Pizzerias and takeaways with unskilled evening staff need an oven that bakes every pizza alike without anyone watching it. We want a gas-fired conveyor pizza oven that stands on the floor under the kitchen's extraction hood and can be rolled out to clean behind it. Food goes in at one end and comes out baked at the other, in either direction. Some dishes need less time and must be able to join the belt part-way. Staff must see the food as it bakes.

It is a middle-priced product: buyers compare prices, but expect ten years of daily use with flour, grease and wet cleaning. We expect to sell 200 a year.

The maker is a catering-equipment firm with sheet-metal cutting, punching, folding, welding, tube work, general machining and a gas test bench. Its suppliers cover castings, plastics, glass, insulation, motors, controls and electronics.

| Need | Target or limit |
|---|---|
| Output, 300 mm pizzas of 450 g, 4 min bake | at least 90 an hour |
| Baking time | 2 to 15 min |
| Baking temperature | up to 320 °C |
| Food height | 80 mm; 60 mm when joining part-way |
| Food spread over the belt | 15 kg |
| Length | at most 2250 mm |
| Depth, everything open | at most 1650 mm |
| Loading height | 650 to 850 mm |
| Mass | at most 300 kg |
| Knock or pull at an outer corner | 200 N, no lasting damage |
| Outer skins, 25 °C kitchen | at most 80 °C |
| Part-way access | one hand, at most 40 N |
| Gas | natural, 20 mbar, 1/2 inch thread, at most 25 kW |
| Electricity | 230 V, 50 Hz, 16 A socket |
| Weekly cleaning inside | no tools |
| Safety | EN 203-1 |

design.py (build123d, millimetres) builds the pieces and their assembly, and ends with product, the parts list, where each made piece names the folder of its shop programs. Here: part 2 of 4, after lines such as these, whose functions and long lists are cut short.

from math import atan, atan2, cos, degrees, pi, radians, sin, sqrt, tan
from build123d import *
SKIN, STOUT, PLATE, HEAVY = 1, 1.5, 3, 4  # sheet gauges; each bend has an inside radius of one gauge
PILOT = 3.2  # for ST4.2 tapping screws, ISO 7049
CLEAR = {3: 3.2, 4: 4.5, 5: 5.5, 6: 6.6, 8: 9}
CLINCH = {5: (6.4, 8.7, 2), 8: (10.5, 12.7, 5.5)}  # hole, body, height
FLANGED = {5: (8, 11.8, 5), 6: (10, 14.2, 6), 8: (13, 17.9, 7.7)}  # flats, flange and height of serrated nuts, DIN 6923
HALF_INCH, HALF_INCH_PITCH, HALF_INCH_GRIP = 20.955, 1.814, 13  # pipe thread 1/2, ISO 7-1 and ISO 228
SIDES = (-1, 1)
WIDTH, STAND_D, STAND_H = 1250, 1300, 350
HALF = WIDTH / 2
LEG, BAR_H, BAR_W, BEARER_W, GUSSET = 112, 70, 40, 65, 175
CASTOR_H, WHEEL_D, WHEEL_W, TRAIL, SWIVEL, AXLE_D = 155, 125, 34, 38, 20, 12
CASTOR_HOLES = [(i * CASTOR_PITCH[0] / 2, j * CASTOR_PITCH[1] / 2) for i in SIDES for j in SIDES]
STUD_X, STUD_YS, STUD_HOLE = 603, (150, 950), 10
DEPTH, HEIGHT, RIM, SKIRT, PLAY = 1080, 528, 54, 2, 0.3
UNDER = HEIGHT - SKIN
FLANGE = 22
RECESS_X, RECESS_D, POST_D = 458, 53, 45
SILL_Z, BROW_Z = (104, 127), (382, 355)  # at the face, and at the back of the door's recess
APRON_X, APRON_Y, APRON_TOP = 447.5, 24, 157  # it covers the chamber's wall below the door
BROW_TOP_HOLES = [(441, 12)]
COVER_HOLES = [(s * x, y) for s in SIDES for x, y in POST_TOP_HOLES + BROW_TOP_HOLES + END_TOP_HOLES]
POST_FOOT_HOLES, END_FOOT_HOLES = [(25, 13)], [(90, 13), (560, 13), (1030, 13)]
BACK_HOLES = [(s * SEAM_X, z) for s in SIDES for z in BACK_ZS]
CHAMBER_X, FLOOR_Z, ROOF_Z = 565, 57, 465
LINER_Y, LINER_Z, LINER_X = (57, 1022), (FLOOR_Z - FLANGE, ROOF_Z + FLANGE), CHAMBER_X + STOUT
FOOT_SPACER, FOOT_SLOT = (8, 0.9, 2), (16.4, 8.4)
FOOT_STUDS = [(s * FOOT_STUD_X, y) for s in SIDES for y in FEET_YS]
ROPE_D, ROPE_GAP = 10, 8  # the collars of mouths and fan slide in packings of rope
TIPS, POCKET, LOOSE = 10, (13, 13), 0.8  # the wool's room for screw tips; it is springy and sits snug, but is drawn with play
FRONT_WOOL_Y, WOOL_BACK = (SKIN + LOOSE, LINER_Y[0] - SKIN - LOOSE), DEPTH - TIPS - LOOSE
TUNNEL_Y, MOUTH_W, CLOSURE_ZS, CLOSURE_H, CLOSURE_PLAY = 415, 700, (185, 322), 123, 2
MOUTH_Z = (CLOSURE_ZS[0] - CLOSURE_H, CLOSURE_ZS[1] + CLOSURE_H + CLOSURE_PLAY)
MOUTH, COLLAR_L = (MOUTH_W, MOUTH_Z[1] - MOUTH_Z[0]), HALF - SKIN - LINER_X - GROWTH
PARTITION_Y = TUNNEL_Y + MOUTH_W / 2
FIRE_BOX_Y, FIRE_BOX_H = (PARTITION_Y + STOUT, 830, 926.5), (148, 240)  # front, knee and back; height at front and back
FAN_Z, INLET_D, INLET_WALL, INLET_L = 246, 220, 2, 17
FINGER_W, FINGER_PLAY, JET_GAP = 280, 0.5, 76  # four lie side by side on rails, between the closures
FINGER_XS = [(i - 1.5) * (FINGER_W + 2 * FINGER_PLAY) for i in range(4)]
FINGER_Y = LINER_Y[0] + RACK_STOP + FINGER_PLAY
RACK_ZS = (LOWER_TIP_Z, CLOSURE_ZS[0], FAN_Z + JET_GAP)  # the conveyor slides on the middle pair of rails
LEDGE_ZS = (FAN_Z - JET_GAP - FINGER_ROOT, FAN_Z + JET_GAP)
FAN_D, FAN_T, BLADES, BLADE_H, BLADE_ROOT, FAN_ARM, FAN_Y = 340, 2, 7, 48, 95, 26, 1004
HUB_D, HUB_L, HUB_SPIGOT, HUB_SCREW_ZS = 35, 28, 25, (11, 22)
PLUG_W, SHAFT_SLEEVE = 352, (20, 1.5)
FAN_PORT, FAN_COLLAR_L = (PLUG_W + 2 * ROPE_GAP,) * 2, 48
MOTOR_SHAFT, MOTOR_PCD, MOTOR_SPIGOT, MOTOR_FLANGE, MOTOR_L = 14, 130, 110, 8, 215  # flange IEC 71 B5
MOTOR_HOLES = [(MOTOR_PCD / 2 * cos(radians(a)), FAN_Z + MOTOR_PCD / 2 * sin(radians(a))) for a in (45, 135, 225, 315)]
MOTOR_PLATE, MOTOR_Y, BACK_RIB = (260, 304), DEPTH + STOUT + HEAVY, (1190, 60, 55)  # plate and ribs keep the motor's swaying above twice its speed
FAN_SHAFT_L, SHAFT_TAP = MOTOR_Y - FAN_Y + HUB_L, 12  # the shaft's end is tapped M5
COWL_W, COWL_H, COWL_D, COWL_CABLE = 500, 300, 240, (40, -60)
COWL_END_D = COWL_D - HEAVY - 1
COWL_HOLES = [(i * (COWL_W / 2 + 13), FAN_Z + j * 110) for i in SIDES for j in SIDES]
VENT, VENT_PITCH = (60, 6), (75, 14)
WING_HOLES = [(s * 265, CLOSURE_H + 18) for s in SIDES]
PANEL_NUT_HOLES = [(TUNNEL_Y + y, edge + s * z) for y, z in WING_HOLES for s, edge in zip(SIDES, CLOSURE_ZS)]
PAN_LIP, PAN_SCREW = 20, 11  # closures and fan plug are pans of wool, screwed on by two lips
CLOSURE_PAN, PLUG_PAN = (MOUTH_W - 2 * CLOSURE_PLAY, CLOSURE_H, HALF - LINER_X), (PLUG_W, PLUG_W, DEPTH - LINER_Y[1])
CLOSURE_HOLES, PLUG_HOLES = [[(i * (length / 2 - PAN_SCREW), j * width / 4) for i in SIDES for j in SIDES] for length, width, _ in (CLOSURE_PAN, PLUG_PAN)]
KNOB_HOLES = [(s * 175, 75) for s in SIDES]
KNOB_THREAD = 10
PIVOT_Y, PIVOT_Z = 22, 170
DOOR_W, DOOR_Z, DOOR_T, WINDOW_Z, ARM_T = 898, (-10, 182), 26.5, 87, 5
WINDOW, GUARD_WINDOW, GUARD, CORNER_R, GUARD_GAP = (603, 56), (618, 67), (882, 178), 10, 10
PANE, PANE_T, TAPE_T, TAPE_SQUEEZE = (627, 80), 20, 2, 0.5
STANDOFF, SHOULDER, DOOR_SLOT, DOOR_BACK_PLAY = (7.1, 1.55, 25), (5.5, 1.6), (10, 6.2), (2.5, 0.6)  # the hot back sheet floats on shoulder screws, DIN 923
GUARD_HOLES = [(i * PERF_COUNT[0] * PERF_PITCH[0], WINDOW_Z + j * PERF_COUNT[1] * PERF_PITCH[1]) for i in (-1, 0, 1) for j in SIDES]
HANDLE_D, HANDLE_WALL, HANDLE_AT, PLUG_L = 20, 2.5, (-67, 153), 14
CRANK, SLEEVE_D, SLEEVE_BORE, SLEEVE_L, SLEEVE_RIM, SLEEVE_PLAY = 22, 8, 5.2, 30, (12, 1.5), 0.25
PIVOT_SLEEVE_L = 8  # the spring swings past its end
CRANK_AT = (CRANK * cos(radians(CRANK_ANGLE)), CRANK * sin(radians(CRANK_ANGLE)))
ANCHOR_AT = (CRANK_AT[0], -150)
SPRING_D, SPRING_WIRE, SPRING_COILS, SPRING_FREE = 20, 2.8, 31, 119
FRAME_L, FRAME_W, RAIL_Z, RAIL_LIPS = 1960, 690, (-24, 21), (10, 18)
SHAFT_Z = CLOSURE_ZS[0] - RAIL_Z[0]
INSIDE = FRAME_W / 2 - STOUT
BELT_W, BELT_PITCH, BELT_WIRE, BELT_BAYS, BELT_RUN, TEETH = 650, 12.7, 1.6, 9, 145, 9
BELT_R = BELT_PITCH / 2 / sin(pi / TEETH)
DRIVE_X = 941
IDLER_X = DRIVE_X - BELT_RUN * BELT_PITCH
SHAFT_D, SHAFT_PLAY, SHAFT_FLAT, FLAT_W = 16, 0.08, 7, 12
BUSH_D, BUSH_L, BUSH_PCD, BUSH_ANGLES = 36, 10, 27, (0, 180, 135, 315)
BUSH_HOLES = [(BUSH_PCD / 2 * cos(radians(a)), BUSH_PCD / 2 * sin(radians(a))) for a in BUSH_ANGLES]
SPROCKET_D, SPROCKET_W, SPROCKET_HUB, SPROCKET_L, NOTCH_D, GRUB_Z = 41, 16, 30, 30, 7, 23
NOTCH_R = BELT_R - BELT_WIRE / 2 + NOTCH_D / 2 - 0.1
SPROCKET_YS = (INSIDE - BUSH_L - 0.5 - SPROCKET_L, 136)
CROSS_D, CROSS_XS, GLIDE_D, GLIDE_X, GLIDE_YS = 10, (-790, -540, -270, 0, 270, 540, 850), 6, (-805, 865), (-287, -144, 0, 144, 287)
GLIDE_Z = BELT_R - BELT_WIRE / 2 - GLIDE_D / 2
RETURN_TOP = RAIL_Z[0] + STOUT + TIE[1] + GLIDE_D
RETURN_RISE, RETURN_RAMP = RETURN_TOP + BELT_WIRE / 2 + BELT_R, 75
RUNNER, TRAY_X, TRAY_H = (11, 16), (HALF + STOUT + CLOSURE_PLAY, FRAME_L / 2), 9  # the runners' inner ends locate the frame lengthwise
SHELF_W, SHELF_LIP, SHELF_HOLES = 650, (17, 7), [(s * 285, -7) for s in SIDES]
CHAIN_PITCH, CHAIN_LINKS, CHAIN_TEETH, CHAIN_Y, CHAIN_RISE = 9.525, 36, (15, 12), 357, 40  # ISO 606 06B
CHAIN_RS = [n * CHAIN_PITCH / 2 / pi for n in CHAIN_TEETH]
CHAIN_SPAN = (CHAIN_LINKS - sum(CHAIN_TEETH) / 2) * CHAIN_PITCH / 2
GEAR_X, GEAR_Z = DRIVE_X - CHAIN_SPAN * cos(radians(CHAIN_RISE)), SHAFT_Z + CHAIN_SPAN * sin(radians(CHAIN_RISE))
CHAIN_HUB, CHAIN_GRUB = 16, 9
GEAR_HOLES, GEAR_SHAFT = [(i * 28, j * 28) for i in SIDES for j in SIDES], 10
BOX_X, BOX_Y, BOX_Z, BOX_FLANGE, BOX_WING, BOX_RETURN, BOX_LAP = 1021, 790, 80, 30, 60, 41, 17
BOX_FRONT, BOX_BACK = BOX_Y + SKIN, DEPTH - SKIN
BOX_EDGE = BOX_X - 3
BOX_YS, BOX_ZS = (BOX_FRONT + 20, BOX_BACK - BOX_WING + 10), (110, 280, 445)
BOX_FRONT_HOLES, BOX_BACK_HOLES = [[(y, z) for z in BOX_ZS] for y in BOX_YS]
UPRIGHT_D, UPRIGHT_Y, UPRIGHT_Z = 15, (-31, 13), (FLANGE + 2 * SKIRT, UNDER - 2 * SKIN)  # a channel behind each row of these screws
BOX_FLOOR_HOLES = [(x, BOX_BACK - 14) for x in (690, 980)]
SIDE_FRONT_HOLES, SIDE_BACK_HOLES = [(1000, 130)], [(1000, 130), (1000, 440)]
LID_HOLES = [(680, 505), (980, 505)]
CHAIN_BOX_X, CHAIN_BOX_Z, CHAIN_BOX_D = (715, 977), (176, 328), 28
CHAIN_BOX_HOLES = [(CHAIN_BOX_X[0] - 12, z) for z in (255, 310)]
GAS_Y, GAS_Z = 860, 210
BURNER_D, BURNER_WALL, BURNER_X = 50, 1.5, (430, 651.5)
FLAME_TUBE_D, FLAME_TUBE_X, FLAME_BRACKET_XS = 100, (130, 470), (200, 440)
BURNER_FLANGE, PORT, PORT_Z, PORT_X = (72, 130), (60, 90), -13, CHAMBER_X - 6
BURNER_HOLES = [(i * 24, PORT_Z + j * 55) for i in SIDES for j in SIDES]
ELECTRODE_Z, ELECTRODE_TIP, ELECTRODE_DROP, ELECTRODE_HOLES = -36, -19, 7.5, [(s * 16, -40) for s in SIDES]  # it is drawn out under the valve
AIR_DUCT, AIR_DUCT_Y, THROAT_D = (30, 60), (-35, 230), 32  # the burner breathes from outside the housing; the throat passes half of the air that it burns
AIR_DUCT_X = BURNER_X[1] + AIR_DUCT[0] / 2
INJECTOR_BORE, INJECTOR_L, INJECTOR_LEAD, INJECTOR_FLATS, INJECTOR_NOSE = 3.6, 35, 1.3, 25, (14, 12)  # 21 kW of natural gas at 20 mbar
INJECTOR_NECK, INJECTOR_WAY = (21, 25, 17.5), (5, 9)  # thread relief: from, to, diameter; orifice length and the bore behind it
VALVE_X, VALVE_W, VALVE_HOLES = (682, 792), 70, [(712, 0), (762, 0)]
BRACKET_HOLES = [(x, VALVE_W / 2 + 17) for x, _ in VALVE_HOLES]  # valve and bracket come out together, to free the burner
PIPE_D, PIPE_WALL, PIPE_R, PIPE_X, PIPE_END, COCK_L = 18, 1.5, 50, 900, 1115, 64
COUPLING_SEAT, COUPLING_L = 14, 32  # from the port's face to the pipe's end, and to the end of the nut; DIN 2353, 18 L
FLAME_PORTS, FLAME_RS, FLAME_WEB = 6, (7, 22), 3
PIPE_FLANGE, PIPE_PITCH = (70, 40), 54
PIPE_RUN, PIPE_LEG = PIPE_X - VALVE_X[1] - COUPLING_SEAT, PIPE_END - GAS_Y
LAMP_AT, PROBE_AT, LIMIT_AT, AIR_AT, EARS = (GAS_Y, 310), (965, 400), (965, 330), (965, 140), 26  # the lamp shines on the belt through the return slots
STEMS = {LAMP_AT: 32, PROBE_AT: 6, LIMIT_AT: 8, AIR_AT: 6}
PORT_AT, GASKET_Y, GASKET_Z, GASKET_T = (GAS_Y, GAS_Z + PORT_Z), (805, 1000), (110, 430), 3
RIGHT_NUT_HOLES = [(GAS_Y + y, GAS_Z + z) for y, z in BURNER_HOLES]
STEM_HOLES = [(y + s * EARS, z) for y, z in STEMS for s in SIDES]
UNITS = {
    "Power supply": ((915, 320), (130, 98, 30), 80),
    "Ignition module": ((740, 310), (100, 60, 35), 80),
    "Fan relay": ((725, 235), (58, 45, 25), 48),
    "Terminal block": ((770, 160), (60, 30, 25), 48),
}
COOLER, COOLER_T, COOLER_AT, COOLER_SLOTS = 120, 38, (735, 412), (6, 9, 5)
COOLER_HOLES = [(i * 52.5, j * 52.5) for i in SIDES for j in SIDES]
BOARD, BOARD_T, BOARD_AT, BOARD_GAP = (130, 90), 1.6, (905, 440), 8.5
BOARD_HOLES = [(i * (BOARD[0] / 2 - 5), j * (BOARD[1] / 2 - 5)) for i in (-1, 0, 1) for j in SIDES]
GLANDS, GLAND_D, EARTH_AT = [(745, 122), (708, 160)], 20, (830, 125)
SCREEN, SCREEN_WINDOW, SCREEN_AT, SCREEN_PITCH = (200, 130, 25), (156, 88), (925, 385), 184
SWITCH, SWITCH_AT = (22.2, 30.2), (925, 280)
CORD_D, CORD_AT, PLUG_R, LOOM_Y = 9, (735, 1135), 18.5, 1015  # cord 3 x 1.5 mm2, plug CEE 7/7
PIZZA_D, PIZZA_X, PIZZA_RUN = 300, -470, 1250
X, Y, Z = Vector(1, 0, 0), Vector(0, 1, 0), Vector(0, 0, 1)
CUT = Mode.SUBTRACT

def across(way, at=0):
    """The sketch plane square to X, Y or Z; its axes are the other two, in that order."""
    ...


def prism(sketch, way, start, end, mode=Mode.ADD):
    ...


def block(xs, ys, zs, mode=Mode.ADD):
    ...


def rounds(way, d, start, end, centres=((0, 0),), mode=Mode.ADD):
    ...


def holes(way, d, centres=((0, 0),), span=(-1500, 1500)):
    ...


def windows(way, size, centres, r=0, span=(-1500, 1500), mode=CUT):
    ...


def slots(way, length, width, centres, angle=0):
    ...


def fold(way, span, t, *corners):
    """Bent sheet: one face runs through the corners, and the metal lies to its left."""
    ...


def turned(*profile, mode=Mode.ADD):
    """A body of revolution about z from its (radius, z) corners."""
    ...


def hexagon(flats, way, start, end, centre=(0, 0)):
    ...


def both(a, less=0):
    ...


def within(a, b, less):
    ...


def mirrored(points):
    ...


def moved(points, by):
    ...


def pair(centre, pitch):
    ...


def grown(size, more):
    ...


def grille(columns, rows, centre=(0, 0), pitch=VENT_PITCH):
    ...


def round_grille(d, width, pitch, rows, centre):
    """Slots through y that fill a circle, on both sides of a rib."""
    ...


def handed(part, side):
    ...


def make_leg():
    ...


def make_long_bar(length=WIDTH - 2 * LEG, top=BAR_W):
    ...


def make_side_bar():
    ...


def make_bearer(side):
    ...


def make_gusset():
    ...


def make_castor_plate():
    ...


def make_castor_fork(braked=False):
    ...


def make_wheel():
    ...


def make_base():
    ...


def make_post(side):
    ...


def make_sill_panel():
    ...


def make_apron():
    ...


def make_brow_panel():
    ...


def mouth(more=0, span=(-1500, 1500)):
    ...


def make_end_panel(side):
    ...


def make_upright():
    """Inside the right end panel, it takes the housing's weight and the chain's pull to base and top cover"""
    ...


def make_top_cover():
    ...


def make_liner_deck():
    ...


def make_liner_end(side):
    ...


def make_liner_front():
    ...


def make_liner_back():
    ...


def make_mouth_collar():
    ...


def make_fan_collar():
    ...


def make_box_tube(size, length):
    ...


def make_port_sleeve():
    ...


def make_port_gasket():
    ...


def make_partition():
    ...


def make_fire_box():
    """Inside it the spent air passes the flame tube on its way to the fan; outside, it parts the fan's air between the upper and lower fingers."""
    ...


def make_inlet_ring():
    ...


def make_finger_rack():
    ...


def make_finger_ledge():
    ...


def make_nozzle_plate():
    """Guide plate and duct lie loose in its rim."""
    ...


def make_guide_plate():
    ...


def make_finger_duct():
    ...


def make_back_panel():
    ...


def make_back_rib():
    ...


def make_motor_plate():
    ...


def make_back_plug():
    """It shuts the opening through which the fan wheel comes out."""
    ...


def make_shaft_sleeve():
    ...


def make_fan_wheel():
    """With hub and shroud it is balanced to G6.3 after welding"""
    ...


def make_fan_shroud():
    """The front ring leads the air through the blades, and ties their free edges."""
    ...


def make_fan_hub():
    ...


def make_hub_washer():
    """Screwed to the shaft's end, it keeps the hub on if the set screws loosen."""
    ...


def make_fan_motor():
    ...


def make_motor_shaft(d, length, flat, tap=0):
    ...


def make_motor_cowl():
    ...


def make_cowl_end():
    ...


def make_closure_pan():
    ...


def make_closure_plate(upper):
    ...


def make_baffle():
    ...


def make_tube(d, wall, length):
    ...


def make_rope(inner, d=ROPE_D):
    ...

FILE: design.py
def make_shaft(span, flats):
    with BuildPart() as p:
        rounds(X, SHAFT_D - SHAFT_PLAY, *span)
        for x in flats:
            block((x - FLAT_W / 2, x + FLAT_W / 2), both(SHAFT_D), (SHAFT_FLAT, SHAFT_D), CUT)
    return p.part


def make_belt_sprocket():
    with BuildPart() as p:
        with BuildSketch():
            Circle(SPROCKET_D / 2)
            with PolarLocations(NOTCH_R, TEETH, 90):
                Circle(NOTCH_D / 2, mode=CUT)
        extrude(amount=SPROCKET_W)
        rounds(Z, SPROCKET_HUB, 0, SPROCKET_L)
        holes(Z, SHAFT_D)
        holes(Y, 5, [(0, GRUB_Z)], (0, SPROCKET_HUB))
    return p.part


def make_belt():
    """Strands of square wire, looped at both edges and lying on rows of links, about the idler's axis"""
    run, bay, links = DRIVE_X - IDLER_X, (BELT_W - 4) / BELT_BAYS, []

    def inside(r):
        with BuildSketch() as outline:
            SlotCenterPoint((run / 2, 0), (0, 0), 2 * r)
            Polygon((0, -r), (run, -r), (run - RETURN_RAMP, RETURN_RISE - r), (RETURN_RAMP, RETURN_RISE - r), align=None, mode=CUT)
        return outline
    for i in range(BELT_BAYS + 1):
        r, y = BELT_R - (BELT_WIRE + 0.06) * (0 < i < BELT_BAYS), bay * (i - BELT_BAYS / 2)
        with BuildPart() as loop:
            prism(inside(r + BELT_WIRE / 2), Y, y - 1.5, y + 1.5)
            prism(inside(r - BELT_WIRE / 2), Y, y - 1.5, y + 1.5, CUT)
        links += loop.solids()
    strand = (Pos(0, 0, BELT_R) * Box(BELT_WIRE, BELT_W, BELT_WIRE)).solid()
    places = [Pos(i * BELT_PITCH, 0, 0) for i in range(BELT_RUN + 1)]
    places += [Pos(x, 0, RETURN_RISE * min(x, run - x, RETURN_RAMP) / RETURN_RAMP - 2 * BELT_R) for x in ((i + 0.5) * BELT_PITCH for i in range(BELT_RUN))]
    places += [Pos(x, 0, 0) * Rot(0, s * i * 360 / TEETH, 0) for x, s in ((0, -1), (run, 1)) for i in range(1, TEETH // 2 + 1)]
    return Compound(links + [place * strand for place in places])


def make_chain_wheel(teeth, bore):
    r = teeth * CHAIN_PITCH / 2 / pi
    with BuildPart() as p:
        with BuildSketch():
            Circle(r + 2)
            with PolarLocations(r + 0.8, teeth):
                Circle(3.3, mode=CUT)
        extrude(amount=2.6, both=True)
        rounds(Z, 2 * r - 9, 0, CHAIN_HUB)
        holes(Z, bore)
        holes(Y, 5, [(0, CHAIN_GRUB)], (0, r))
    return p.part


def make_chain():
    """Two rows of link plates round both wheels, about the larger one"""
    def loop(more):
        with BuildSketch() as sketch:
            for r, x in zip(CHAIN_RS, (0, CHAIN_SPAN)):
                with Locations((x, 0)):
                    Circle(r + more)
            make_hull()
        return sketch
    with BuildPart() as p:
        prism(loop(4), Z, -5.5, 5.5)
        prism(loop(-4), Z, -5.5, 5.5, CUT)
        prism(loop(2), Z, -2.9, 2.9, CUT)
    return p.part


def make_gearmotor():
    with BuildPart() as p:
        windows(Z, (70, 70), [(0, 0)], 6, (0, 45), Mode.ADD)
        rounds(Z, 52, 45, 125)
        holes(Z, GEAR_SHAFT + 0.1, span=(0, 40))
        holes(Z, 4, GEAR_HOLES, (0, 10))
    return p.part


# ---- Control housing

def make_housing_front():
    with BuildPart() as p:
        fold(X, (HALF + 2 * STOUT, BOX_EDGE), STOUT, (BOX_FRONT, UNDER - SKIN), (BOX_FRONT, BOX_Z), (BOX_BACK, BOX_Z))
        fold(Z, (BOX_Z + 2 * STOUT, HEIGHT - RIM - 1), STOUT, (HALF, BOX_FRONT + BOX_FLANGE), (HALF, BOX_FRONT), (BOX_EDGE, BOX_FRONT))
        holes(X, CLEAR[5], BOX_FRONT_HOLES)
        holes(Z, CLEAR[4], BOX_FLOOR_HOLES)
        holes(Z, CLEAR[5], moved(BRACKET_HOLES, (0, GAS_Y)))
        holes(Y, PILOT, SIDE_FRONT_HOLES + CHAIN_BOX_HOLES)
        slots(Y, CLEAR[4] + 6, CLEAR[4], moved(GEAR_HOLES, (GEAR_X, GEAR_Z)), -CHAIN_RISE)  # they set the chain's sag
        slots(Y, GEAR_SHAFT + 8, GEAR_SHAFT + 2, [(GEAR_X, GEAR_Z)], -CHAIN_RISE)
    return p.part


def make_housing_back():
    low = BOX_Z + STOUT
    with BuildPart() as p:
        fold(X, (HALF + 2 * STOUT, BOX_EDGE), STOUT, (BOX_BACK - BOX_FLANGE, low), (BOX_BACK, low), (BOX_BACK, UNDER - SKIN))
        fold(Z, (low + 2 * STOUT, HEIGHT - RIM - 1), STOUT, (BOX_EDGE, BOX_BACK), (HALF, BOX_BACK), (HALF, BOX_BACK - BOX_WING))
        holes(X, CLEAR[5], BOX_BACK_HOLES)
        holes(Z, PILOT, BOX_FLOOR_HOLES)
        holes(Y, PILOT, SIDE_BACK_HOLES + LID_HOLES)
        holes(Y, CLEAR[4], [h for at, size, pitch in UNITS.values() for h in pair(at, pitch)])
        holes(Y, 4.2, moved(BOARD_HOLES, BOARD_AT))
        holes(Y, 5, [EARTH_AT])
        holes(Y, GLAND_D + 0.2, GLANDS)
        holes(Y, PIPE_D + 3, [(PIPE_X, GAS_Z)])
        windows(Y, grown(AIR_DUCT, 1), [(AIR_DUCT_X, GAS_Z)], 3)
        holes(Y, CLEAR[5], pair((PIPE_X, GAS_Z), PIPE_PITCH))
        holes(Y, 6, moved(COOLER_HOLES, COOLER_AT))
        round_grille(COOLER - 4, *COOLER_SLOTS, COOLER_AT)
    return p.part

def make_housing_side():
    x = BOX_X - BOX_RETURN
    with BuildPart() as p:
        fold(Z, (BOX_Z, HEIGHT - RIM - 0.5), SKIN, (x, BOX_Y), (BOX_X, BOX_Y), (BOX_X, DEPTH), (x, DEPTH))
        holes(Y, CLEAR[4], SIDE_FRONT_HOLES, (0, BOX_FRONT))
        holes(Y, CLEAR[4], SIDE_BACK_HOLES, (BOX_BACK, DEPTH))
        windows(X, SCREEN_WINDOW, [SCREEN_AT], 2)
        holes(X, CLEAR[4], pair(SCREEN_AT, SCREEN_PITCH))
        windows(X, SWITCH, [SWITCH_AT])
        slots(X, *VENT, grille(3, 6, (SCREEN_AT[0], BOX_Z + 70)))
    return p.part


def mitre(x, y, low, high):
    """The seam where a side flange wraps round the corner and meets the front."""
    knee = (x - BOX_LAP, high - BOX_LAP)
    with BuildSketch() as seam:
        Polygon((x - 2 * SKIN, high - 2 * SKIN), knee, (knee[0], low), *moved([(knee[0], low), knee], (0.6, -0.4)), (x - 2 * SKIN, high - 3 * SKIN), align=None)
    prism(seam, Y, y, y + SKIN, CUT)


def make_housing_lid():
    low, left = HEIGHT - RIM, HALF + SKIN + 2 * PLAY
    with BuildPart() as p:
        fold(X, (left, BOX_X - 2 * SKIN), SKIN, (DEPTH, low), (DEPTH, HEIGHT), (BOX_Y, HEIGHT), (BOX_Y, low))
        fold(Y, within(BOX_Y, DEPTH, 2 * SKIN), SKIN, (BOX_X, low), (BOX_X, HEIGHT), (left, HEIGHT))
        fold(Z, (low, HEIGHT - 3 * SKIN), SKIN, (left, BOX_Y), (BOX_X, BOX_Y), (BOX_X, BOX_Y + BOX_LAP))
        mitre(BOX_X, BOX_Y, low, HEIGHT)
        holes(Y, CLEAR[4], LID_HOLES, (BOX_BACK, DEPTH))
    return p.part

def make_chain_guard():
    (left, right), (low, high), face = CHAIN_BOX_X, CHAIN_BOX_Z, BOX_FRONT - CHAIN_BOX_D
    with BuildPart() as p:
        fold(Z, (low, high - 3 * SKIN), SKIN, (left - FLANGE, BOX_FRONT - SKIN), (left, BOX_FRONT - SKIN), (left, face), (right, face), (right, BOX_FRONT))
        fold(X, within(left, right, 2 * SKIN), SKIN, (BOX_FRONT, high), (face, high), (face, low))
        fold(Y, (face + 2 * SKIN, BOX_FRONT), SKIN, (right, low), (right, high), (right - BOX_LAP, high))
        mitre(right, face, low, high)
        slots(Y, 2 * (SHAFT_Z - low) + SHAFT_D + 6, SHAFT_D + 6, [(DRIVE_X, low)], 90)
        holes(Y, CLEAR[4], CHAIN_BOX_HOLES)
    return p.part


def make_guard_ledge():
    with BuildPart() as p:
        fold(X, CHAIN_BOX_X, SKIN, (0, -FLANGE), (0, 0), (PARTITION_Y + 1 - BOX_FRONT, 0))
    return p.part


def make_control_board():
    with BuildPart() as p:
        windows(Z, BOARD, [(0, 0)], 0, (0, BOARD_T), Mode.ADD)
        holes(Z, CLEAR[3], BOARD_HOLES)
    return p.part


def make_unit(size, pitch):
    """A bought electrical unit on its mounting face, with two M4 holes."""
    with BuildPart() as p:
        windows(Z, size[:2], [(0, 0)], 3, (0, size[2]), Mode.ADD)
        holes(Z, 4, pair((0, 0), pitch), (0, 10))
    return p.part


def make_cooling_fan():
    with BuildPart() as p:
        windows(Z, (COOLER, COOLER), [(0, 0)], 4, (0, COOLER_T), Mode.ADD)
        holes(Z, COOLER - 4)
        holes(Z, 4.3, COOLER_HOLES)
        rounds(Z, 45, 2, COOLER_T)
        for size in ((COOLER, 5), (5, COOLER)):
            windows(Z, size, [(0, 0)], 0, (COOLER_T - 4, COOLER_T), Mode.ADD)
    return p.part


def make_stem_unit(at, reach, head):
    """A bought lamp or sensor that reaches through the end wall."""
    with BuildPart() as p:
        windows(Z, (2 * EARS + 12, 36), [(0, 0)], 6, (0, 2), Mode.ADD)
        rounds(Z, 36, 2, head)
        rounds(Z, STEMS[at], -reach, 0)
        holes(Z, CLEAR[4], pair((0, 0), 2 * EARS))
    return p.part


def make_gland():
    with BuildPart() as p:
        turned((4.5, -9), (GLAND_D / 2, -9), (GLAND_D / 2, 0), (12, 0), (12, 22), (9, 27), (4.5, 27))
        hexagon(24.2, Z, 0, 4)
        holes(Z, 9)
    return p.part


def make_switch():
    x, y = SWITCH[0] / 2 - 0.1, SWITCH[1] / 2 - 0.1
    with BuildPart() as p:
        block(both(x), both(y), (-20, 0))
        block(both(x + 1.5), both(y + 1.5), (0, 2))
        block(both(x - 2), both(y - 3), (2, 5))
        with BuildSketch() as barbs:
            Polygon((-y, -8), (y, -8), (y + 0.6, -SKIN - 0.05), (-y - 0.6, -SKIN - 0.05), align=None)
        prism(barbs, X, -4, 4)
    return p.part


def make_mains_plug():
    with BuildPart() as p:
        turned((0, 0), (7, 0), (9, 22), (PLUG_R, 36), (PLUG_R, 62), (0, 62))
        rounds(Z, 4.8, 62, 81, pair((0, 0), 19))
    return p.part


# ---- Gas train, drawn about the burner's axis

def make_burner_tube():
    return make_tube(BURNER_D, BURNER_WALL, BURNER_X[1] - BURNER_X[0])


def make_burner_flange(tapped=True):
    with BuildPart() as p:
        windows(X, BURNER_FLANGE, [(0, PORT_Z)], 3, (0, PLATE), Mode.ADD)
        holes(X, BURNER_D + 0.3)
        holes(X, CLEAR[5], BURNER_HOLES)
        windows(X, (19, 26), [(0, ELECTRODE_Z)], 2)
        if tapped:
            holes(X, 4, ELECTRODE_HOLES)
    return p.part


def make_air_duct():
    with BuildPart() as p:
        add(make_box_tube(AIR_DUCT, AIR_DUCT_Y[1] - AIR_DUCT_Y[0]))
        holes(X, THROAT_D, [(0, -AIR_DUCT_Y[0])])
    return p.part


def make_air_duct_cap():
    with BuildPart() as p:
        windows(Z, AIR_DUCT, [(0, 0)], 2 * STOUT, (-STOUT, 0), Mode.ADD)
    return p.part


def make_flame_tube():
    return make_tube(FLAME_TUBE_D, STOUT, FLAME_TUBE_X[1] - FLAME_TUBE_X[0])


def make_flame_bracket():
    with BuildPart() as p:
        rounds(X, FLAME_TUBE_D + 16, *both(PLATE / 2))
        block(both(PLATE / 2), (0, FIRE_BOX_Y[2] - STOUT - GAS_Y), both(40))
        holes(X, FLAME_TUBE_D + 0.3)
    return p.part


def make_flame_holder():
    with BuildPart() as p:
        rounds(Z, BURNER_D, 0, PLATE)
        with BuildSketch():
            Circle(FLAME_RS[1])
            Circle(FLAME_RS[0], mode=CUT)
            with PolarLocations(BURNER_D / 4, FLAME_PORTS):
                Rectangle(BURNER_D / 2, FLAME_WEB, mode=CUT)
        extrude(amount=PLATE, mode=CUT)
    return p.part


def make_electrode():
    tip = BURNER_X[0] - PLATE - 5 - HALF
    with BuildPart() as p:
        windows(X, (44, 24), [(0, ELECTRODE_HOLES[0][1])], 3, (PLATE, PLATE + 2), Mode.ADD)
        windows(X, (17, 9), [(0, ELECTRODE_Z)], 4, (tip + 60, 22), Mode.ADD)
        rounds(X, 2.5, tip - 1.2, 0, pair((0, ELECTRODE_Z), 8))
        rounds(Z, 2.2, ELECTRODE_Z, ELECTRODE_TIP, [(tip + 0.2, -4), (tip + 0.2, 4)])
        holes(X, CLEAR[4], ELECTRODE_HOLES)
    return p.part


def make_injector():
    (nose_d, nose), (shoulder, start, neck_d), (land, way_d), r = INJECTOR_NOSE, INJECTOR_NECK, INJECTOR_WAY, HALF_INCH / 2
    cone = (way_d - INJECTOR_BORE) / 2 * tan(radians(31))
    with BuildPart() as p:
        hexagon(INJECTOR_FLATS, Z, nose, shoulder)
        turned((0, 0), (nose_d / 2, 0), (nose_d / 2, shoulder), (neck_d / 2, shoulder), (neck_d / 2, start), (r, start),
               (r, INJECTOR_L - INJECTOR_LEAD), (r - INJECTOR_LEAD, INJECTOR_L), (0, INJECTOR_L))
        turned((0, 0), (INJECTOR_BORE / 2, 0), (INJECTOR_BORE / 2, land), (way_d / 2, land + cone), (way_d / 2, INJECTOR_L), (0, INJECTOR_L), mode=CUT)
    return p.part


def make_gas_valve():
    with BuildPart() as p:
        block(VALVE_X, both(VALVE_W / 2), (-25, 30))
        rounds(Z, 40, 30, 75, pair((sum(VALVE_X) / 2, 0), 50))
        holes(X, 12)
        for end in VALVE_X:
            holes(X, HALF_INCH, span=(end - HALF_INCH_GRIP - 3, end + HALF_INCH_GRIP + 3))
        holes(Y, 4, VALVE_HOLES, (VALVE_W / 2 - 10, VALVE_W / 2))
    return p.part


def make_valve_bracket():
    foot = BOX_Z + STOUT - GAS_Z
    with BuildPart() as p:
        fold(X, within(*VALVE_X, 12), STOUT, (VALVE_W / 2, 20), (VALVE_W / 2, foot), (VALVE_W / 2 + BOX_FLANGE, foot))
        holes(Y, CLEAR[4], VALVE_HOLES)
        holes(Z, CLINCH[5][0], BRACKET_HOLES)
    return p.part


def make_gas_pipe():
    with BuildPart() as p:
        with BuildLine():
            FilletPolyline((0, 0), (PIPE_RUN, 0), (PIPE_RUN, PIPE_LEG), radius=PIPE_R)
        with BuildSketch(Plane.YZ):
            Circle(PIPE_D / 2)
            Circle(PIPE_D / 2 - PIPE_WALL, mode=CUT)
        sweep()
    return p.part


def make_coupling():
    """Its taper thread R 1/2 seals in the port, and a cutting ring on the pipe; the taper is drawn parallel"""
    with BuildPart() as p:
        rounds(Z, HALF_INCH, -HALF_INCH_GRIP, COUPLING_SEAT)
        hexagon(27, Z, 3, 11)
        hexagon(32, Z, COUPLING_SEAT - 1, COUPLING_L)
        holes(Z, PIPE_D - 2 * PIPE_WALL)
        holes(Z, PIPE_D, span=(COUPLING_SEAT, COUPLING_L))
    return p.part


def make_pipe_flange(tapped=True):
    """It takes the pull of the gas hose into the housing."""
    with BuildPart() as p:
        windows(Z, PIPE_FLANGE, [(0, 0)], 3, (0, HEAVY), Mode.ADD)
        holes(Z, PIPE_D + 0.3)
        if tapped:
            holes(Z, 4, pair((0, 0), PIPE_PITCH))
    return p.part


def make_cock_body():
    with BuildPart() as p:
        hexagon(27, Y, *both(COCK_L / 2))
        rounds(Z, 26, -16, 22)
        holes(Y, 12)
        holes(Z, 20.1, span=(-12, 22))
        for end in both(COCK_L / 2):
            holes(Y, HALF_INCH, span=(end - HALF_INCH_GRIP - 3, end + HALF_INCH_GRIP + 3))
    return p.part


def make_cock_lever():
    with BuildPart() as p:
        rounds(Z, 20, -11.9, 26)
        windows(Z, (22, 75), [(0, 26)], 8, (22.1, 27), Mode.ADD)
        holes(Y, 12)
    return p.part


# ---- Insulation, bought cut to template, clear of screws, nuts and weld beads

def make_wool(xs, ys, zs):
    with BuildPart() as p:
        block(xs, ys, zs)
    return p.part


def make_end_wool(side):
    with BuildPart() as p:
        block(within(LINER_X, HALF - SKIN, LOOSE), (TUNNEL_Y - MOUTH_W / 2 - 6, WOOL_BACK), (FLANGE + SKIRT + LOOSE, UNDER - TIPS))
        mouth(SKIN + LOOSE)
        mouth(SKIN + ROPE_D + LOOSE, (HALF - SKIN - ROPE_D - LOOSE, HALF))
        windows(X, POCKET, PANEL_NUT_HOLES + (RIGHT_NUT_HOLES + STEM_HOLES) * (side > 0), 0, (HALF - TIPS, HALF))
        if side > 0:
            block((0, LINER_X + GASKET_T + LOOSE), within(*GASKET_Y, -LOOSE), within(*GASKET_Z, -LOOSE), CUT)
            windows(X, grown(PORT, 2 * LOOSE), [PORT_AT])
            for at, d in STEMS.items():
                windows(X, (d + 2, d + 2), [at])
            for y in BOX_YS:
                block((HALF - SKIN - UPRIGHT_D - LOOSE, HALF), [y + edge for edge in within(*UPRIGHT_Y, -LOOSE)], (0, HEIGHT), CUT)
    return handed(p.part, side)


def make_sill_wool():
    (front, back), top = FRONT_WOOL_Y, SILL_Z[1] - 2
    with BuildPart() as p:
        with BuildSketch() as section:
            Polygon((front, STOUT), (back, STOUT), (back, top), (APRON_Y, top), (front, SILL_Z[0] - 2), align=None)
        prism(section, X, *both(RECESS_X, TIPS))
    return p.part


def make_post_wool(side):
    with BuildPart() as p:
        block((RECESS_X + SKIN + LOOSE, HALF - ROPE_D - 2), FRONT_WOOL_Y, (STOUT, UNDER - TIPS))
        block((0, RECESS_X + SLEEVE_L + 10), (0, DEPTH), (0, PIVOT_Z + 40), CUT)
    return handed(p.part, side)


def make_brow_wool():
    with BuildPart() as p:
        block(both(RECESS_X, LOOSE), FRONT_WOOL_Y, (BROW_Z[0] + SKIN, UNDER - SKIN - LOOSE))
        windows(Z, POCKET, mirrored(BROW_TOP_HOLES), 0, (UNDER - TIPS, UNDER))
    return p.part


def make_back_wool():
    with BuildPart() as p:
        block(both(LINER_X), within(LINER_Y[1] + SKIN, DEPTH, LOOSE), (FLANGE + SKIRT + LOOSE, UNDER - 2))
        windows(Y, grown(FAN_PORT, SKIN + LOOSE), [(0, FAN_Z)])
        windows(Y, POCKET, COWL_HOLES, 0, (WOOL_BACK, DEPTH))
    return p.part


def make_pan_wool(length, width, deep):
    """It is tucked under the pan's lips, but drawn between them"""
    return make_wool(both(length / 2, PAN_LIP + LOOSE), both(width / 2, SKIN + LOOSE), (SKIN + LOOSE, deep))


def make_plug_wool():
    with BuildPart() as p:
        add(make_pan_wool(*PLUG_PAN))
        windows(Z, (SHAFT_SLEEVE[0] + 6,) * 2, [(0, 0)])
        windows(Z, (MOTOR_PCD, MOTOR_PCD), [(0, 0)], 0, (PLUG_PAN[2] - TIPS, DEPTH))
    return p.part


def make_closure_wool():
    with BuildPart() as p:
        add(make_pan_wool(*CLOSURE_PAN))
        windows(Z, POCKET, moved(KNOB_HOLES, (0, -CLOSURE_H / 2)), 0, (CLOSURE_PAN[2] - TIPS, HALF))
    return p.part


def make_door_wool():
    with BuildPart() as p:
        block(both(DOOR_W / 2, STOUT + LOOSE), within(STOUT, DOOR_T - SKIN, LOOSE), within(*DOOR_Z, STOUT + LOOSE))
        windows(Y, grown(PANE, LOOSE), [(0, WINDOW_Z)])
        windows(Y, POCKET, GUARD_HOLES)
    return p.part


# ---- Standard parts

def make_screw(d, length, head_d, head_h):
    with BuildPart() as p:
        turned((0, -length), (d / 2, -length), (d / 2, 0), (head_d / 2, 0), (head_d / 2, head_h * 0.4), (head_d * 0.28, head_h), (0, head_h))
    return p.part


def make_shoulder_screw():
    d, length = SHOULDER
    with BuildPart() as p:
        turned((0, -5), (2, -5), (2, 0), (d / 2, 0), (d / 2, length), (4.25, length), (4.25, length + 2.4), (0, length + 2.4))
    return p.part


def make_bolt(d, length, flats, head_h):
    with BuildPart() as p:
        rounds(Z, d, -length, 0)
        hexagon(flats, Z, 0, head_h)
    return p.part


def make_nut(d, flats, height):
    with BuildPart() as p:
        hexagon(flats, Z, 0, height)
        holes(Z, d)
    return p.part


def make_flange_nut(d):
    flats, flange, height = FLANGED[d]
    with BuildPart() as p:
        hexagon(flats, Z, 0, height)
        rounds(Z, flange, 0, 1.2)
        holes(Z, d)
    return p.part


def make_flange_bolt(d, length):
    with BuildPart() as p:
        add(make_flange_nut(d))
        rounds(Z, d, -length, FLANGED[d][2])
    return p.part


def make_clinch_nut(d):
    hole, body, height = CLINCH[d]
    with BuildPart() as p:
        turned((d / 2, -0.9), (hole / 2, -0.9), (hole / 2, 0), (body / 2, 0), (body / 2, height), (d / 2, height))
    return p.part


def make_pin(d, start, end):
    with BuildPart() as p:
        rounds(Z, d, start, end)
    return p.part


def make_knob():
    with BuildPart() as p:
        turned((0, -KNOB_THREAD), (2.5, -KNOB_THREAD), (2.5, 0), (7, 0), (7, 5), (12, 7), (12, 15), (9, 18), (0, 18))
        with PolarLocations(14, 7):
            Cylinder(3.5, 40, mode=CUT)
    return p.part


def make_wing_screw():
    with BuildPart() as p:
        turned((0, -KNOB_THREAD), (2.5, -KNOB_THREAD), (2.5, 0), (5, 0), (4, 6.5), (0, 6.5))
        windows(Y, (25, 10), [(0, 8)], 4, both(1), Mode.ADD)
    return p.part


def make_pizza():
    with BuildPart() as p:
        r = PIZZA_D / 2
        turned((0, 0), (r - 4, 0), (r, 5), (r - 3, 13), (r - 14, 15), (r - 24, 8), (0, 8))
    return p.part


# ---- Places

def seats(frame, way, side, at, centres):
    """Places on the plane across(way, at), with z toward that side."""
    plane = across(way, at)
    return [frame * Plane(plane.from_local_coords(c), x_dir=plane.x_dir * (-side if way is Y else 1), z_dir=way * side).location for c in centres]


def left_right(frame, facing, at, centres):
    return [seat for s in SIDES for seat in seats(frame, X, s * facing, s * at, centres)]


def on(frames, places):
    return [frame * place for frame in frames for place in places]


def spun(side):
    return Rot(0, 0, 90 - 90 * side)


HERE = Location()
STAND_Z = CASTOR_H + HEAVY
OVEN = Pos(0, 0, STAND_Z + STAND_H)
DOOR = OVEN * Pos(0, PIVOT_Y, PIVOT_Z)
CONVEYOR = OVEN * Pos(0, TUNNEL_Y, SHAFT_Z)
GAS = OVEN * Pos(0, GAS_Y, GAS_Z)

if __name__ == "__main__":
    corners = [Pos(x, y, STAND_Z) * Rot(0, 0, 90 * i) for i, (x, y) in enumerate([(-HALF, 0), (HALF, 0), (HALF, STAND_D), (-HALF, STAND_D)])]

    levels = (STAND_Z, STAND_Z + STAND_H - BAR_H)
    flanks = [Pos(s * HALF, STAND_D / 2, 0) * Rot(0, 0, 90 * s) for s in SIDES]
    castors = [c * Pos(LEG / 2, LEG / 2, -HEAVY) for c in corners]
    forks = [Pos(c.position) * Rot(0, 0, SWIVEL) for c in castors]
    wheels = [f * Pos(0, -TRAIL, WHEEL_D / 2 - CASTOR_H) * Rot(0, 90, 0) for f in forks]
    castor_bolts, castor_nuts = on(castors, seats(HERE, Z, 1, HEAVY, CASTOR_HOLES)), on(castors, seats(HERE, Z, -1, -3, CASTOR_HOLES))
    stud_holes = [(s * STUD_X, y) for s in SIDES for y in STUD_YS]
    base_studs, base_nuts = seats(OVEN, Z, -1, STOUT, stud_holes), seats(OVEN, Z, -1, -STOUT, stud_holes)
    foot_studs, foot_spacers, foot_nuts = [seats(OVEN, Z, 1, z, FOOT_STUDS) for z in (0, STOUT, STOUT + FOOT_SPACER[2])]

    fingers = [OVEN * Pos(x, FINGER_Y, FAN_Z + s * JET_GAP) * Rot(0, 90 - 90 * s, 0) for s in SIDES for x in FINGER_XS]

    ledges = [OVEN * Pos(0, PARTITION_Y, z) for z in LEDGE_ZS] + [OVEN * Pos(0, PARTITION_Y, RACK_ZS[1] - SKIN) * Rot(0, 180, 0)]
    liner_middle = sum(LINER_Y) / 2
    foot_screws, post_screws = left_right(OVEN, 1, HALF, END_FOOT_HOLES), left_right(OVEN, 1, HALF, POST_FOOT_HOLES)
    cover_screws = seats(OVEN, Z, 1, HEIGHT, COVER_HOLES)
    back_screws = seats(OVEN, Y, 1, DEPTH + STOUT, BACK_HOLES)

    [fan_motor], [fan], [back_plug] = [seats(OVEN, Y, s, y, [(0, FAN_Z)]) for s, y in ((1, MOTOR_Y), (-1, FAN_Y), (1, LINER_Y[1]))]
    motor_nuts, motor_bolts = seats(OVEN, Y, -1, DEPTH + STOUT, MOTOR_HOLES), seats(OVEN, Y, 1, MOTOR_Y + MOTOR_FLANGE, MOTOR_HOLES)
    plug_nuts, plug_screws = [seats(back_plug, Z, s, PLUG_PAN[2] + z, PLUG_HOLES) for s, z in ((-1, -SKIN), (1, STOUT))]
    hub_screws = seats(fan, Y, 1, MOTOR_SHAFT / 2 - 1 + 10, [(0, z) for z in HUB_SCREW_ZS])
    hub_end_screws = seats(fan, Z, 1, HUB_L + PLATE, [(0, 0)])
    cowl = OVEN * Pos(0, DEPTH + STOUT, FAN_Z)
    cowl_screws = seats(OVEN, Y, 1, DEPTH + STOUT + SKIN, COWL_HOLES)

    lowers = [OVEN * Pos(s * HALF, TUNNEL_Y, CLOSURE_ZS[0]) * spun(s) * Rot(180, 0, 0) for s in SIDES]
    uppers = [OVEN * Pos(s * HALF, TUNNEL_Y, CLOSURE_ZS[1]) * spun(s) for s in SIDES]
    closures = lowers + uppers
    pans, pan_screws = on(closures, seats(HERE, X, 1, LINER_X - HALF, [(0, CLOSURE_H / 2)])), on(closures, seats(HERE, X, 1, STOUT, moved(CLOSURE_HOLES, (0, CLOSURE_H / 2))))
    wing_screws = on(closures, seats(HERE, X, 1, STOUT, WING_HOLES))
    panel_nuts = on(closures, seats(HERE, X, -1, -SKIN, WING_HOLES)) + seats(OVEN, Y, -1, DEPTH - SKIN, BACK_HOLES) + seats(OVEN, X, -1, HALF - SKIN, RIGHT_NUT_HOLES)
    upright_nuts = seats(OVEN, X, -1, HALF - SKIN - STOUT, BOX_FRONT_HOLES + BOX_BACK_HOLES)
    baffle_knobs, baffle_nuts = on(uppers, seats(HERE, X, 1, STOUT + SKIN, KNOB_HOLES)), on(uppers, seats(HERE, X, -1, 0, KNOB_HOLES))

    arm_x = DOOR_W / 2 + ARM_T
    pivots, door_sleeves = [left_right(DOOR, 1, arm_x, [at]) for at in ((0, 0), CRANK_AT)]
    pivot_screws = on(pivots, [Pos(0, 0, PIVOT_SLEEVE_L)])
    anchors = left_right(DOOR, 1, RECESS_X + SKIN + PLATE, [ANCHOR_AT])
    sleeve_screws, anchor_screws = on(door_sleeves, [Pos(0, 0, SLEEVE_L)]), on(anchors, [Pos(0, 0, SLEEVE_L)])
    anchor_nuts = left_right(DOOR, -1, RECESS_X, [ANCHOR_AT])
    springs = [DOOR * Pos(s * (RECESS_X + SKIN + PLATE + PLAY + SPRING_D / 2), ANCHOR_AT[0], ANCHOR_AT[1] - (SLEEVE_D + SPRING_WIRE) / 2) * Rot(0, 0, 90) for s in SIDES]
    handle_screws, handle_plugs = left_right(DOOR, 1, arm_x, [HANDLE_AT]), left_right(DOOR, -1, DOOR_W / 2, [HANDLE_AT])
    guard_screws, door_standoffs, shoulder_screws = [seats(DOOR, Y, s, y, GUARD_HOLES) for s, y in ((-1, -GUARD_GAP - STOUT), (1, 0), (1, STANDOFF[2]))]
    window = DOOR * Pos(0, 0, WINDOW_Z)

    ends = [CONVEYOR * spun(s) for s in SIDES]
    shelf_knobs = on(ends, seats(HERE, X, 1, FRAME_L / 2 + SKIN, SHELF_HOLES))
    shelf_nuts = on(ends, seats(HERE, X, -1, FRAME_L / 2 - STOUT, SHELF_HOLES))
    tray_x, tray_z = sum(TRAY_X) / 2, RAIL_Z[0] - RUNNER[0]
    glides = [(y, GLIDE_Z) for y in GLIDE_YS] + [(y, RETURN_TOP - GLIDE_D / 2) for y in GLIDE_YS[::2]]
    shaft_xs = (IDLER_X, DRIVE_X)
    bushes = [at for x in shaft_xs for y in (BUSH_L - INSIDE, INSIDE) for at in seats(CONVEYOR, Y, -1, y, [(x, 0)])]
    bush_screws = [at for x, n in zip(shaft_xs, (2, 4)) for s in SIDES for at in seats(CONVEYOR, Y, s, s * FRAME_W / 2, moved(BUSH_HOLES[:n], (x, 0)))]
    sprockets = [at for x in shaft_xs for s in SIDES for y in SPROCKET_YS for at in seats(CONVEYOR, Y, s, s * y, [(x, 0)])]
    sprocket_screws = on(sprockets, seats(HERE, Y, 1, SHAFT_FLAT + 8, [(0, GRUB_Z)]))
    chain_wheels = seats(OVEN, Y, 1, TUNNEL_Y + CHAIN_Y, [(DRIVE_X, SHAFT_Z), (GEAR_X, GEAR_Z)])
    chain_screws = [seats(at, Y, 1, flat + 8, [(0, CHAIN_GRUB)])[0] for at, flat in zip(chain_wheels, (SHAFT_FLAT, GEAR_SHAFT / 2 - 1))]
    [gearmotor], gear_screws = seats(OVEN, Y, 1, BOX_FRONT + STOUT, [(GEAR_X, GEAR_Z)]), seats(OVEN, Y, -1, BOX_FRONT, moved(GEAR_HOLES, (GEAR_X, GEAR_Z)))

    wall = BOX_BACK - STOUT
    housing_screws, floor_screws = seats(OVEN, X, 1, HALF + STOUT, BOX_FRONT_HOLES + BOX_BACK_HOLES), seats(OVEN, Z, -1, BOX_Z, BOX_FLOOR_HOLES)
    side_screws = seats(OVEN, Y, -1, BOX_Y, SIDE_FRONT_HOLES) + seats(OVEN, Y, 1, DEPTH, SIDE_BACK_HOLES + LID_HOLES)
    chain_guard_screws = seats(OVEN, Y, -1, BOX_FRONT - SKIN, CHAIN_BOX_HOLES)
    burner_screws = seats(GAS, X, 1, HALF + PLATE, BURNER_HOLES)
    electrode_screws = seats(GAS, X, 1, HALF + PLATE + 2, ELECTRODE_HOLES)
    [air_duct] = seats(GAS, Y, 1, AIR_DUCT_Y[0], [(AIR_DUCT_X, 0)])
    couplings = seats(GAS, X, 1, VALVE_X[1], [(0, 0)]) + seats(OVEN, Y, -1, PIPE_END + COUPLING_SEAT, [(PIPE_X, GAS_Z)])
    valve_screws = seats(GAS, Y, 1, VALVE_W / 2 + STOUT, VALVE_HOLES)
    bracket_screws, bracket_nuts = [seats(GAS, Z, s, z - GAS_Z, BRACKET_HOLES) for s, z in ((-1, BOX_Z), (1, BOX_Z + 2 * STOUT))]
    cock = OVEN * Pos(PIPE_X, PIPE_END + COUPLING_SEAT + COCK_L / 2, GAS_Z)
    [pipe_flange], pipe_screws = seats(OVEN, Y, -1, wall, [(PIPE_X, GAS_Z)]), seats(OVEN, Y, 1, BOX_BACK, pair((PIPE_X, GAS_Z), PIPE_PITCH))
    [cooler], cooler_screws = seats(OVEN, Y, -1, wall, [COOLER_AT]), seats(OVEN, Y, 1, BOX_BACK, moved(COOLER_HOLES, COOLER_AT))
    lamp, probe, limit, air = stems = seats(OVEN, X, 1, HALF, STEMS)
    stem_screws = on(stems, seats(HERE, Z, 1, 2, pair((0, 0), 2 * EARS)))
    unit = {name: seats(OVEN, Y, -1, wall, [at])[0] for name, (at, size, pitch) in UNITS.items()}
    unit_screws = seats(OVEN, Y, 1, BOX_BACK, [h for at, size, pitch in UNITS.values() for h in pair(at, pitch)])
    [board] = seats(OVEN, Y, -1, wall - BOARD_GAP, [BOARD_AT])
    board_standoffs, board_screws = seats(board, Z, 1, -BOARD_GAP - STOUT, BOARD_HOLES), seats(board, Z, 1, BOARD_T, BOARD_HOLES)
    glands = seats(OVEN, Y, 1, BOX_BACK, GLANDS) + seats(cowl, X, 1, COWL_W / 2, [COWL_CABLE])
    gland_nuts = seats(OVEN, Y, -1, wall, GLANDS) + seats(cowl, X, -1, COWL_W / 2 - SKIN, [COWL_CABLE])
    [earth] = seats(OVEN, Y, -1, BOX_BACK, [EARTH_AT])
    [screen], [switch] = seats(OVEN, X, -1, BOX_X - SKIN, [SCREEN_AT]), seats(OVEN, X, 1, BOX_X, [SWITCH_AT])
    screen_screws = seats(OVEN, X, 1, BOX_X, pair(SCREEN_AT, SCREEN_PITCH))
    [plug] = seats(HERE, Y, 1, CORD_AT[1] + 70, [(CORD_AT[0], PLUG_R)])

    def copies(part, places):
        return [place * part for place in places]

    tapper, m4, m5, m5_nut = make_screw(4.2, 9.5, 8, 3.5), make_screw(4, 10, 7.6, 2.2), make_screw(5, 10, 9.5, 2.75), make_clinch_nut(5)
    knob, grub = make_knob(), make_pin(5, -8, 0)
    assembly = Compound(children=[
        *copies(make_leg(), corners),  # Leg
        *copies(make_long_bar(), [Pos(0, y, z) * spun(s) for z in levels for y, s in ((0, 1), (STAND_D, -1))]),  # Long bar
        *copies(make_side_bar(), on([Pos(0, 0, levels[0])], flanks)),  # Side bar
        Pos(0, 0, levels[1]) * flanks[0] * make_bearer(-1),  # Left bearer
        Pos(0, 0, levels[1]) * flanks[1] * make_bearer(1),  # Right bearer
        *copies(make_gusset(), corners),  # Gusset
        *copies(make_castor_plate(), castors),  # Castor plate
        *copies(make_castor_fork(), forks[::3]),  # Castor fork
        *copies(make_castor_fork(braked=True), forks[1:3]),  # Braked fork
        *copies(make_wheel(), wheels),  # Castor wheel
        *copies(make_bolt(8, 16, 13, 5.3), castor_bolts),  # Castor bolt
        *copies(make_flange_nut(8), castor_nuts),  # Castor nut

        OVEN * make_base(),  # Base
        *copies(make_pin(6, 0, 16), base_studs + foot_studs),  # Base stud
        *copies(make_flange_nut(6), base_nuts + foot_nuts),  # Base nut
        *copies(make_tube(*FOOT_SPACER), foot_spacers),  # Foot spacer
        *copies(make_liner_deck(), [OVEN * Pos(0, liner_middle, FLOOR_Z) * Rot(0, 180, 0), OVEN * Pos(0, liner_middle, ROOF_Z)]),  # Liner deck
        OVEN * make_liner_end(-1),  # Left liner end
        OVEN * make_liner_end(1),  # Right liner end
        OVEN * make_liner_front(),  # Liner front
        OVEN * make_liner_back(),  # Liner back
        *copies(make_fan_collar(), [back_plug * Pos(0, 0, SKIN + FAN_COLLAR_L / 2) * Rot(0, 90, 0) * Rot(a, 0, 0) for a in (0, 180)]),  # Fan collar
        *copies(make_mouth_collar(), [OVEN * Pos(s * (LINER_X + COLLAR_L / 2), TUNNEL_Y, sum(MOUTH_Z) / 2) * Rot(a, 0, 0) for s in SIDES for a in (0, 180)]),  # Mouth collar
        *copies(make_rope(grown(MOUTH, SKIN)), [OVEN * Pos(s * (HALF - SKIN), TUNNEL_Y, sum(MOUTH_Z) / 2) * Rot(0, 0, 90 * s) for s in SIDES]),  # Mouth rope
        *copies(make_port_sleeve(), seats(OVEN, X, 1, PORT_X, [PORT_AT])),  # Port sleeve
        OVEN * make_port_gasket(),  # Port gasket
        OVEN * make_partition(),  # Partition
        OVEN * make_fire_box(),  # Fire box
        *copies(make_flame_tube(), seats(GAS, X, 1, FLAME_TUBE_X[0], [(0, 0)])),  # Flame tube
        *copies(make_flame_bracket(), [GAS * Pos(x, 0, 0) for x in FLAME_BRACKET_XS]),  # Flame bracket
        *copies(make_inlet_ring(), seats(OVEN, Y, 1, FIRE_BOX_Y[2], [(0, FAN_Z)])),  # Inlet ring
        *copies(make_finger_rack(), [OVEN * Pos(0, LINER_Y[0], z) for z in RACK_ZS]),  # Finger rack
        *copies(make_finger_ledge(), ledges),  # Finger ledge
        *copies(make_finger_duct(), fingers),  # Finger duct
        *copies(make_guide_plate(), on(fingers, [Pos(0, 0, SKIN)])),  # Guide plate
        *copies(make_nozzle_plate(), fingers),  # Nozzle plate

        OVEN * make_wool(both(CHAMBER_X, 4), (LINER_Y[0], LINER_Y[1] - LOOSE), (STOUT, FLOOR_Z - SKIN - LOOSE)),  # Floor wool
        OVEN * make_wool(both(CHAMBER_X, 4), within(*LINER_Y, LOOSE), (ROOF_Z + SKIN, UNDER - 2)),  # Roof wool
        OVEN * make_end_wool(-1),  # Left wool
        OVEN * make_end_wool(1),  # Right wool
        OVEN * make_post_wool(-1),  # Left post wool
        OVEN * make_post_wool(1),  # Right post wool
        OVEN * make_sill_wool(),  # Sill wool

        OVEN * make_wool(both(APRON_X, SKIN + LOOSE), (APRON_Y + SKIN + LOOSE, FRONT_WOOL_Y[1]), (SILL_Z[1], APRON_TOP - SKIN - LOOSE)),  # Apron wool
        OVEN * make_brow_wool(),  # Brow wool
        OVEN * make_back_wool(),  # Back wool
        back_plug * make_plug_wool(),  # Plug wool
        *copies(make_closure_wool(), pans),  # Closure wool

        OVEN * make_end_panel(-1),  # Left end panel
        OVEN * make_end_panel(1),  # Right end panel

        *copies(make_upright(), [OVEN * Pos(HALF - SKIN, y, 0) for y in BOX_YS]),  # Upright
        *copies(m5_nut, upright_nuts),  # Upright nut
        *copies(tapper, foot_screws),  # Panel screw
        OVEN * make_post(-1),  # Left post
        OVEN * make_post(1),  # Right post
        *copies(tapper, post_screws),  # Post screw
        OVEN * make_sill_panel(),  # Sill panel
        OVEN * make_apron(),  # Apron
        OVEN * make_brow_panel(),  # Brow panel
        OVEN * make_top_cover(),  # Top cover
        *copies(tapper, cover_screws),  # Cover screw

        OVEN * make_back_panel(),  # Back panel
        *copies(make_back_rib(), [cowl * Pos(0, 0, s * (MOTOR_PLATE[1] + BACK_RIB[1]) / 2) for s in SIDES]),  # Back rib
        OVEN * make_motor_plate(),  # Motor plate
        back_plug * make_back_plug(),  # Back plug
        *copies(m5_nut, plug_nuts),  # Plug nut
        *copies(m5, plug_screws),  # Plug screw
        back_plug * Pos(0, 0, SKIN) * make_shaft_sleeve(),  # Shaft sleeve
        OVEN * Pos(0, LINER_Y[1] + FAN_COLLAR_L - 1.5 * ROPE_D, FAN_Z) * make_rope((PLUG_W, PLUG_W)),  # Back rope
        *copies(m5, back_screws),  # Back screw
        fan_motor * make_fan_motor(),  # Fan motor
        fan_motor * make_motor_shaft(MOTOR_SHAFT, FAN_SHAFT_L, HUB_L, 5),  # Fan motor shaft
        *copies(make_clinch_nut(8), motor_nuts),  # Motor nut
        *copies(make_flange_bolt(8, 20), motor_bolts),  # Motor bolt
        fan * make_fan_wheel(),  # Fan wheel
        fan * make_fan_shroud(),  # Fan shroud
        fan * make_fan_hub(),  # Fan hub
        *copies(make_pin(6, -10, 0), hub_screws),  # Hub set screw
        fan * Pos(0, 0, HUB_L) * make_hub_washer(),  # Hub washer
        *copies(make_screw(5, 12, 9.5, 2.75), hub_end_screws),  # Hub end screw
        cowl * make_motor_cowl(),  # Motor cowl
        *copies(make_cowl_end(), [cowl * Pos(0, COWL_D - COWL_END_D / 2, s * (COWL_H + SKIN) / 2) for s in SIDES]),  # Cowl end
        *copies(tapper, cowl_screws),  # Cowl screw

        *copies(make_closure_pan(), pans),  # Closure pan
        *copies(tapper, pan_screws),  # Closure screw
        *copies(make_closure_plate(upper=False), lowers),  # Lower closure plate
        *copies(make_closure_plate(upper=True), uppers),  # Upper closure plate
        *copies(make_wing_screw(), wing_screws),  # Wing screw
        *copies(m5_nut, panel_nuts),  # Panel nut

        *copies(make_baffle(), on(uppers, [Pos(STOUT, 0, 0)])),  # Baffle
        *copies(knob, baffle_knobs),  # Baffle knob
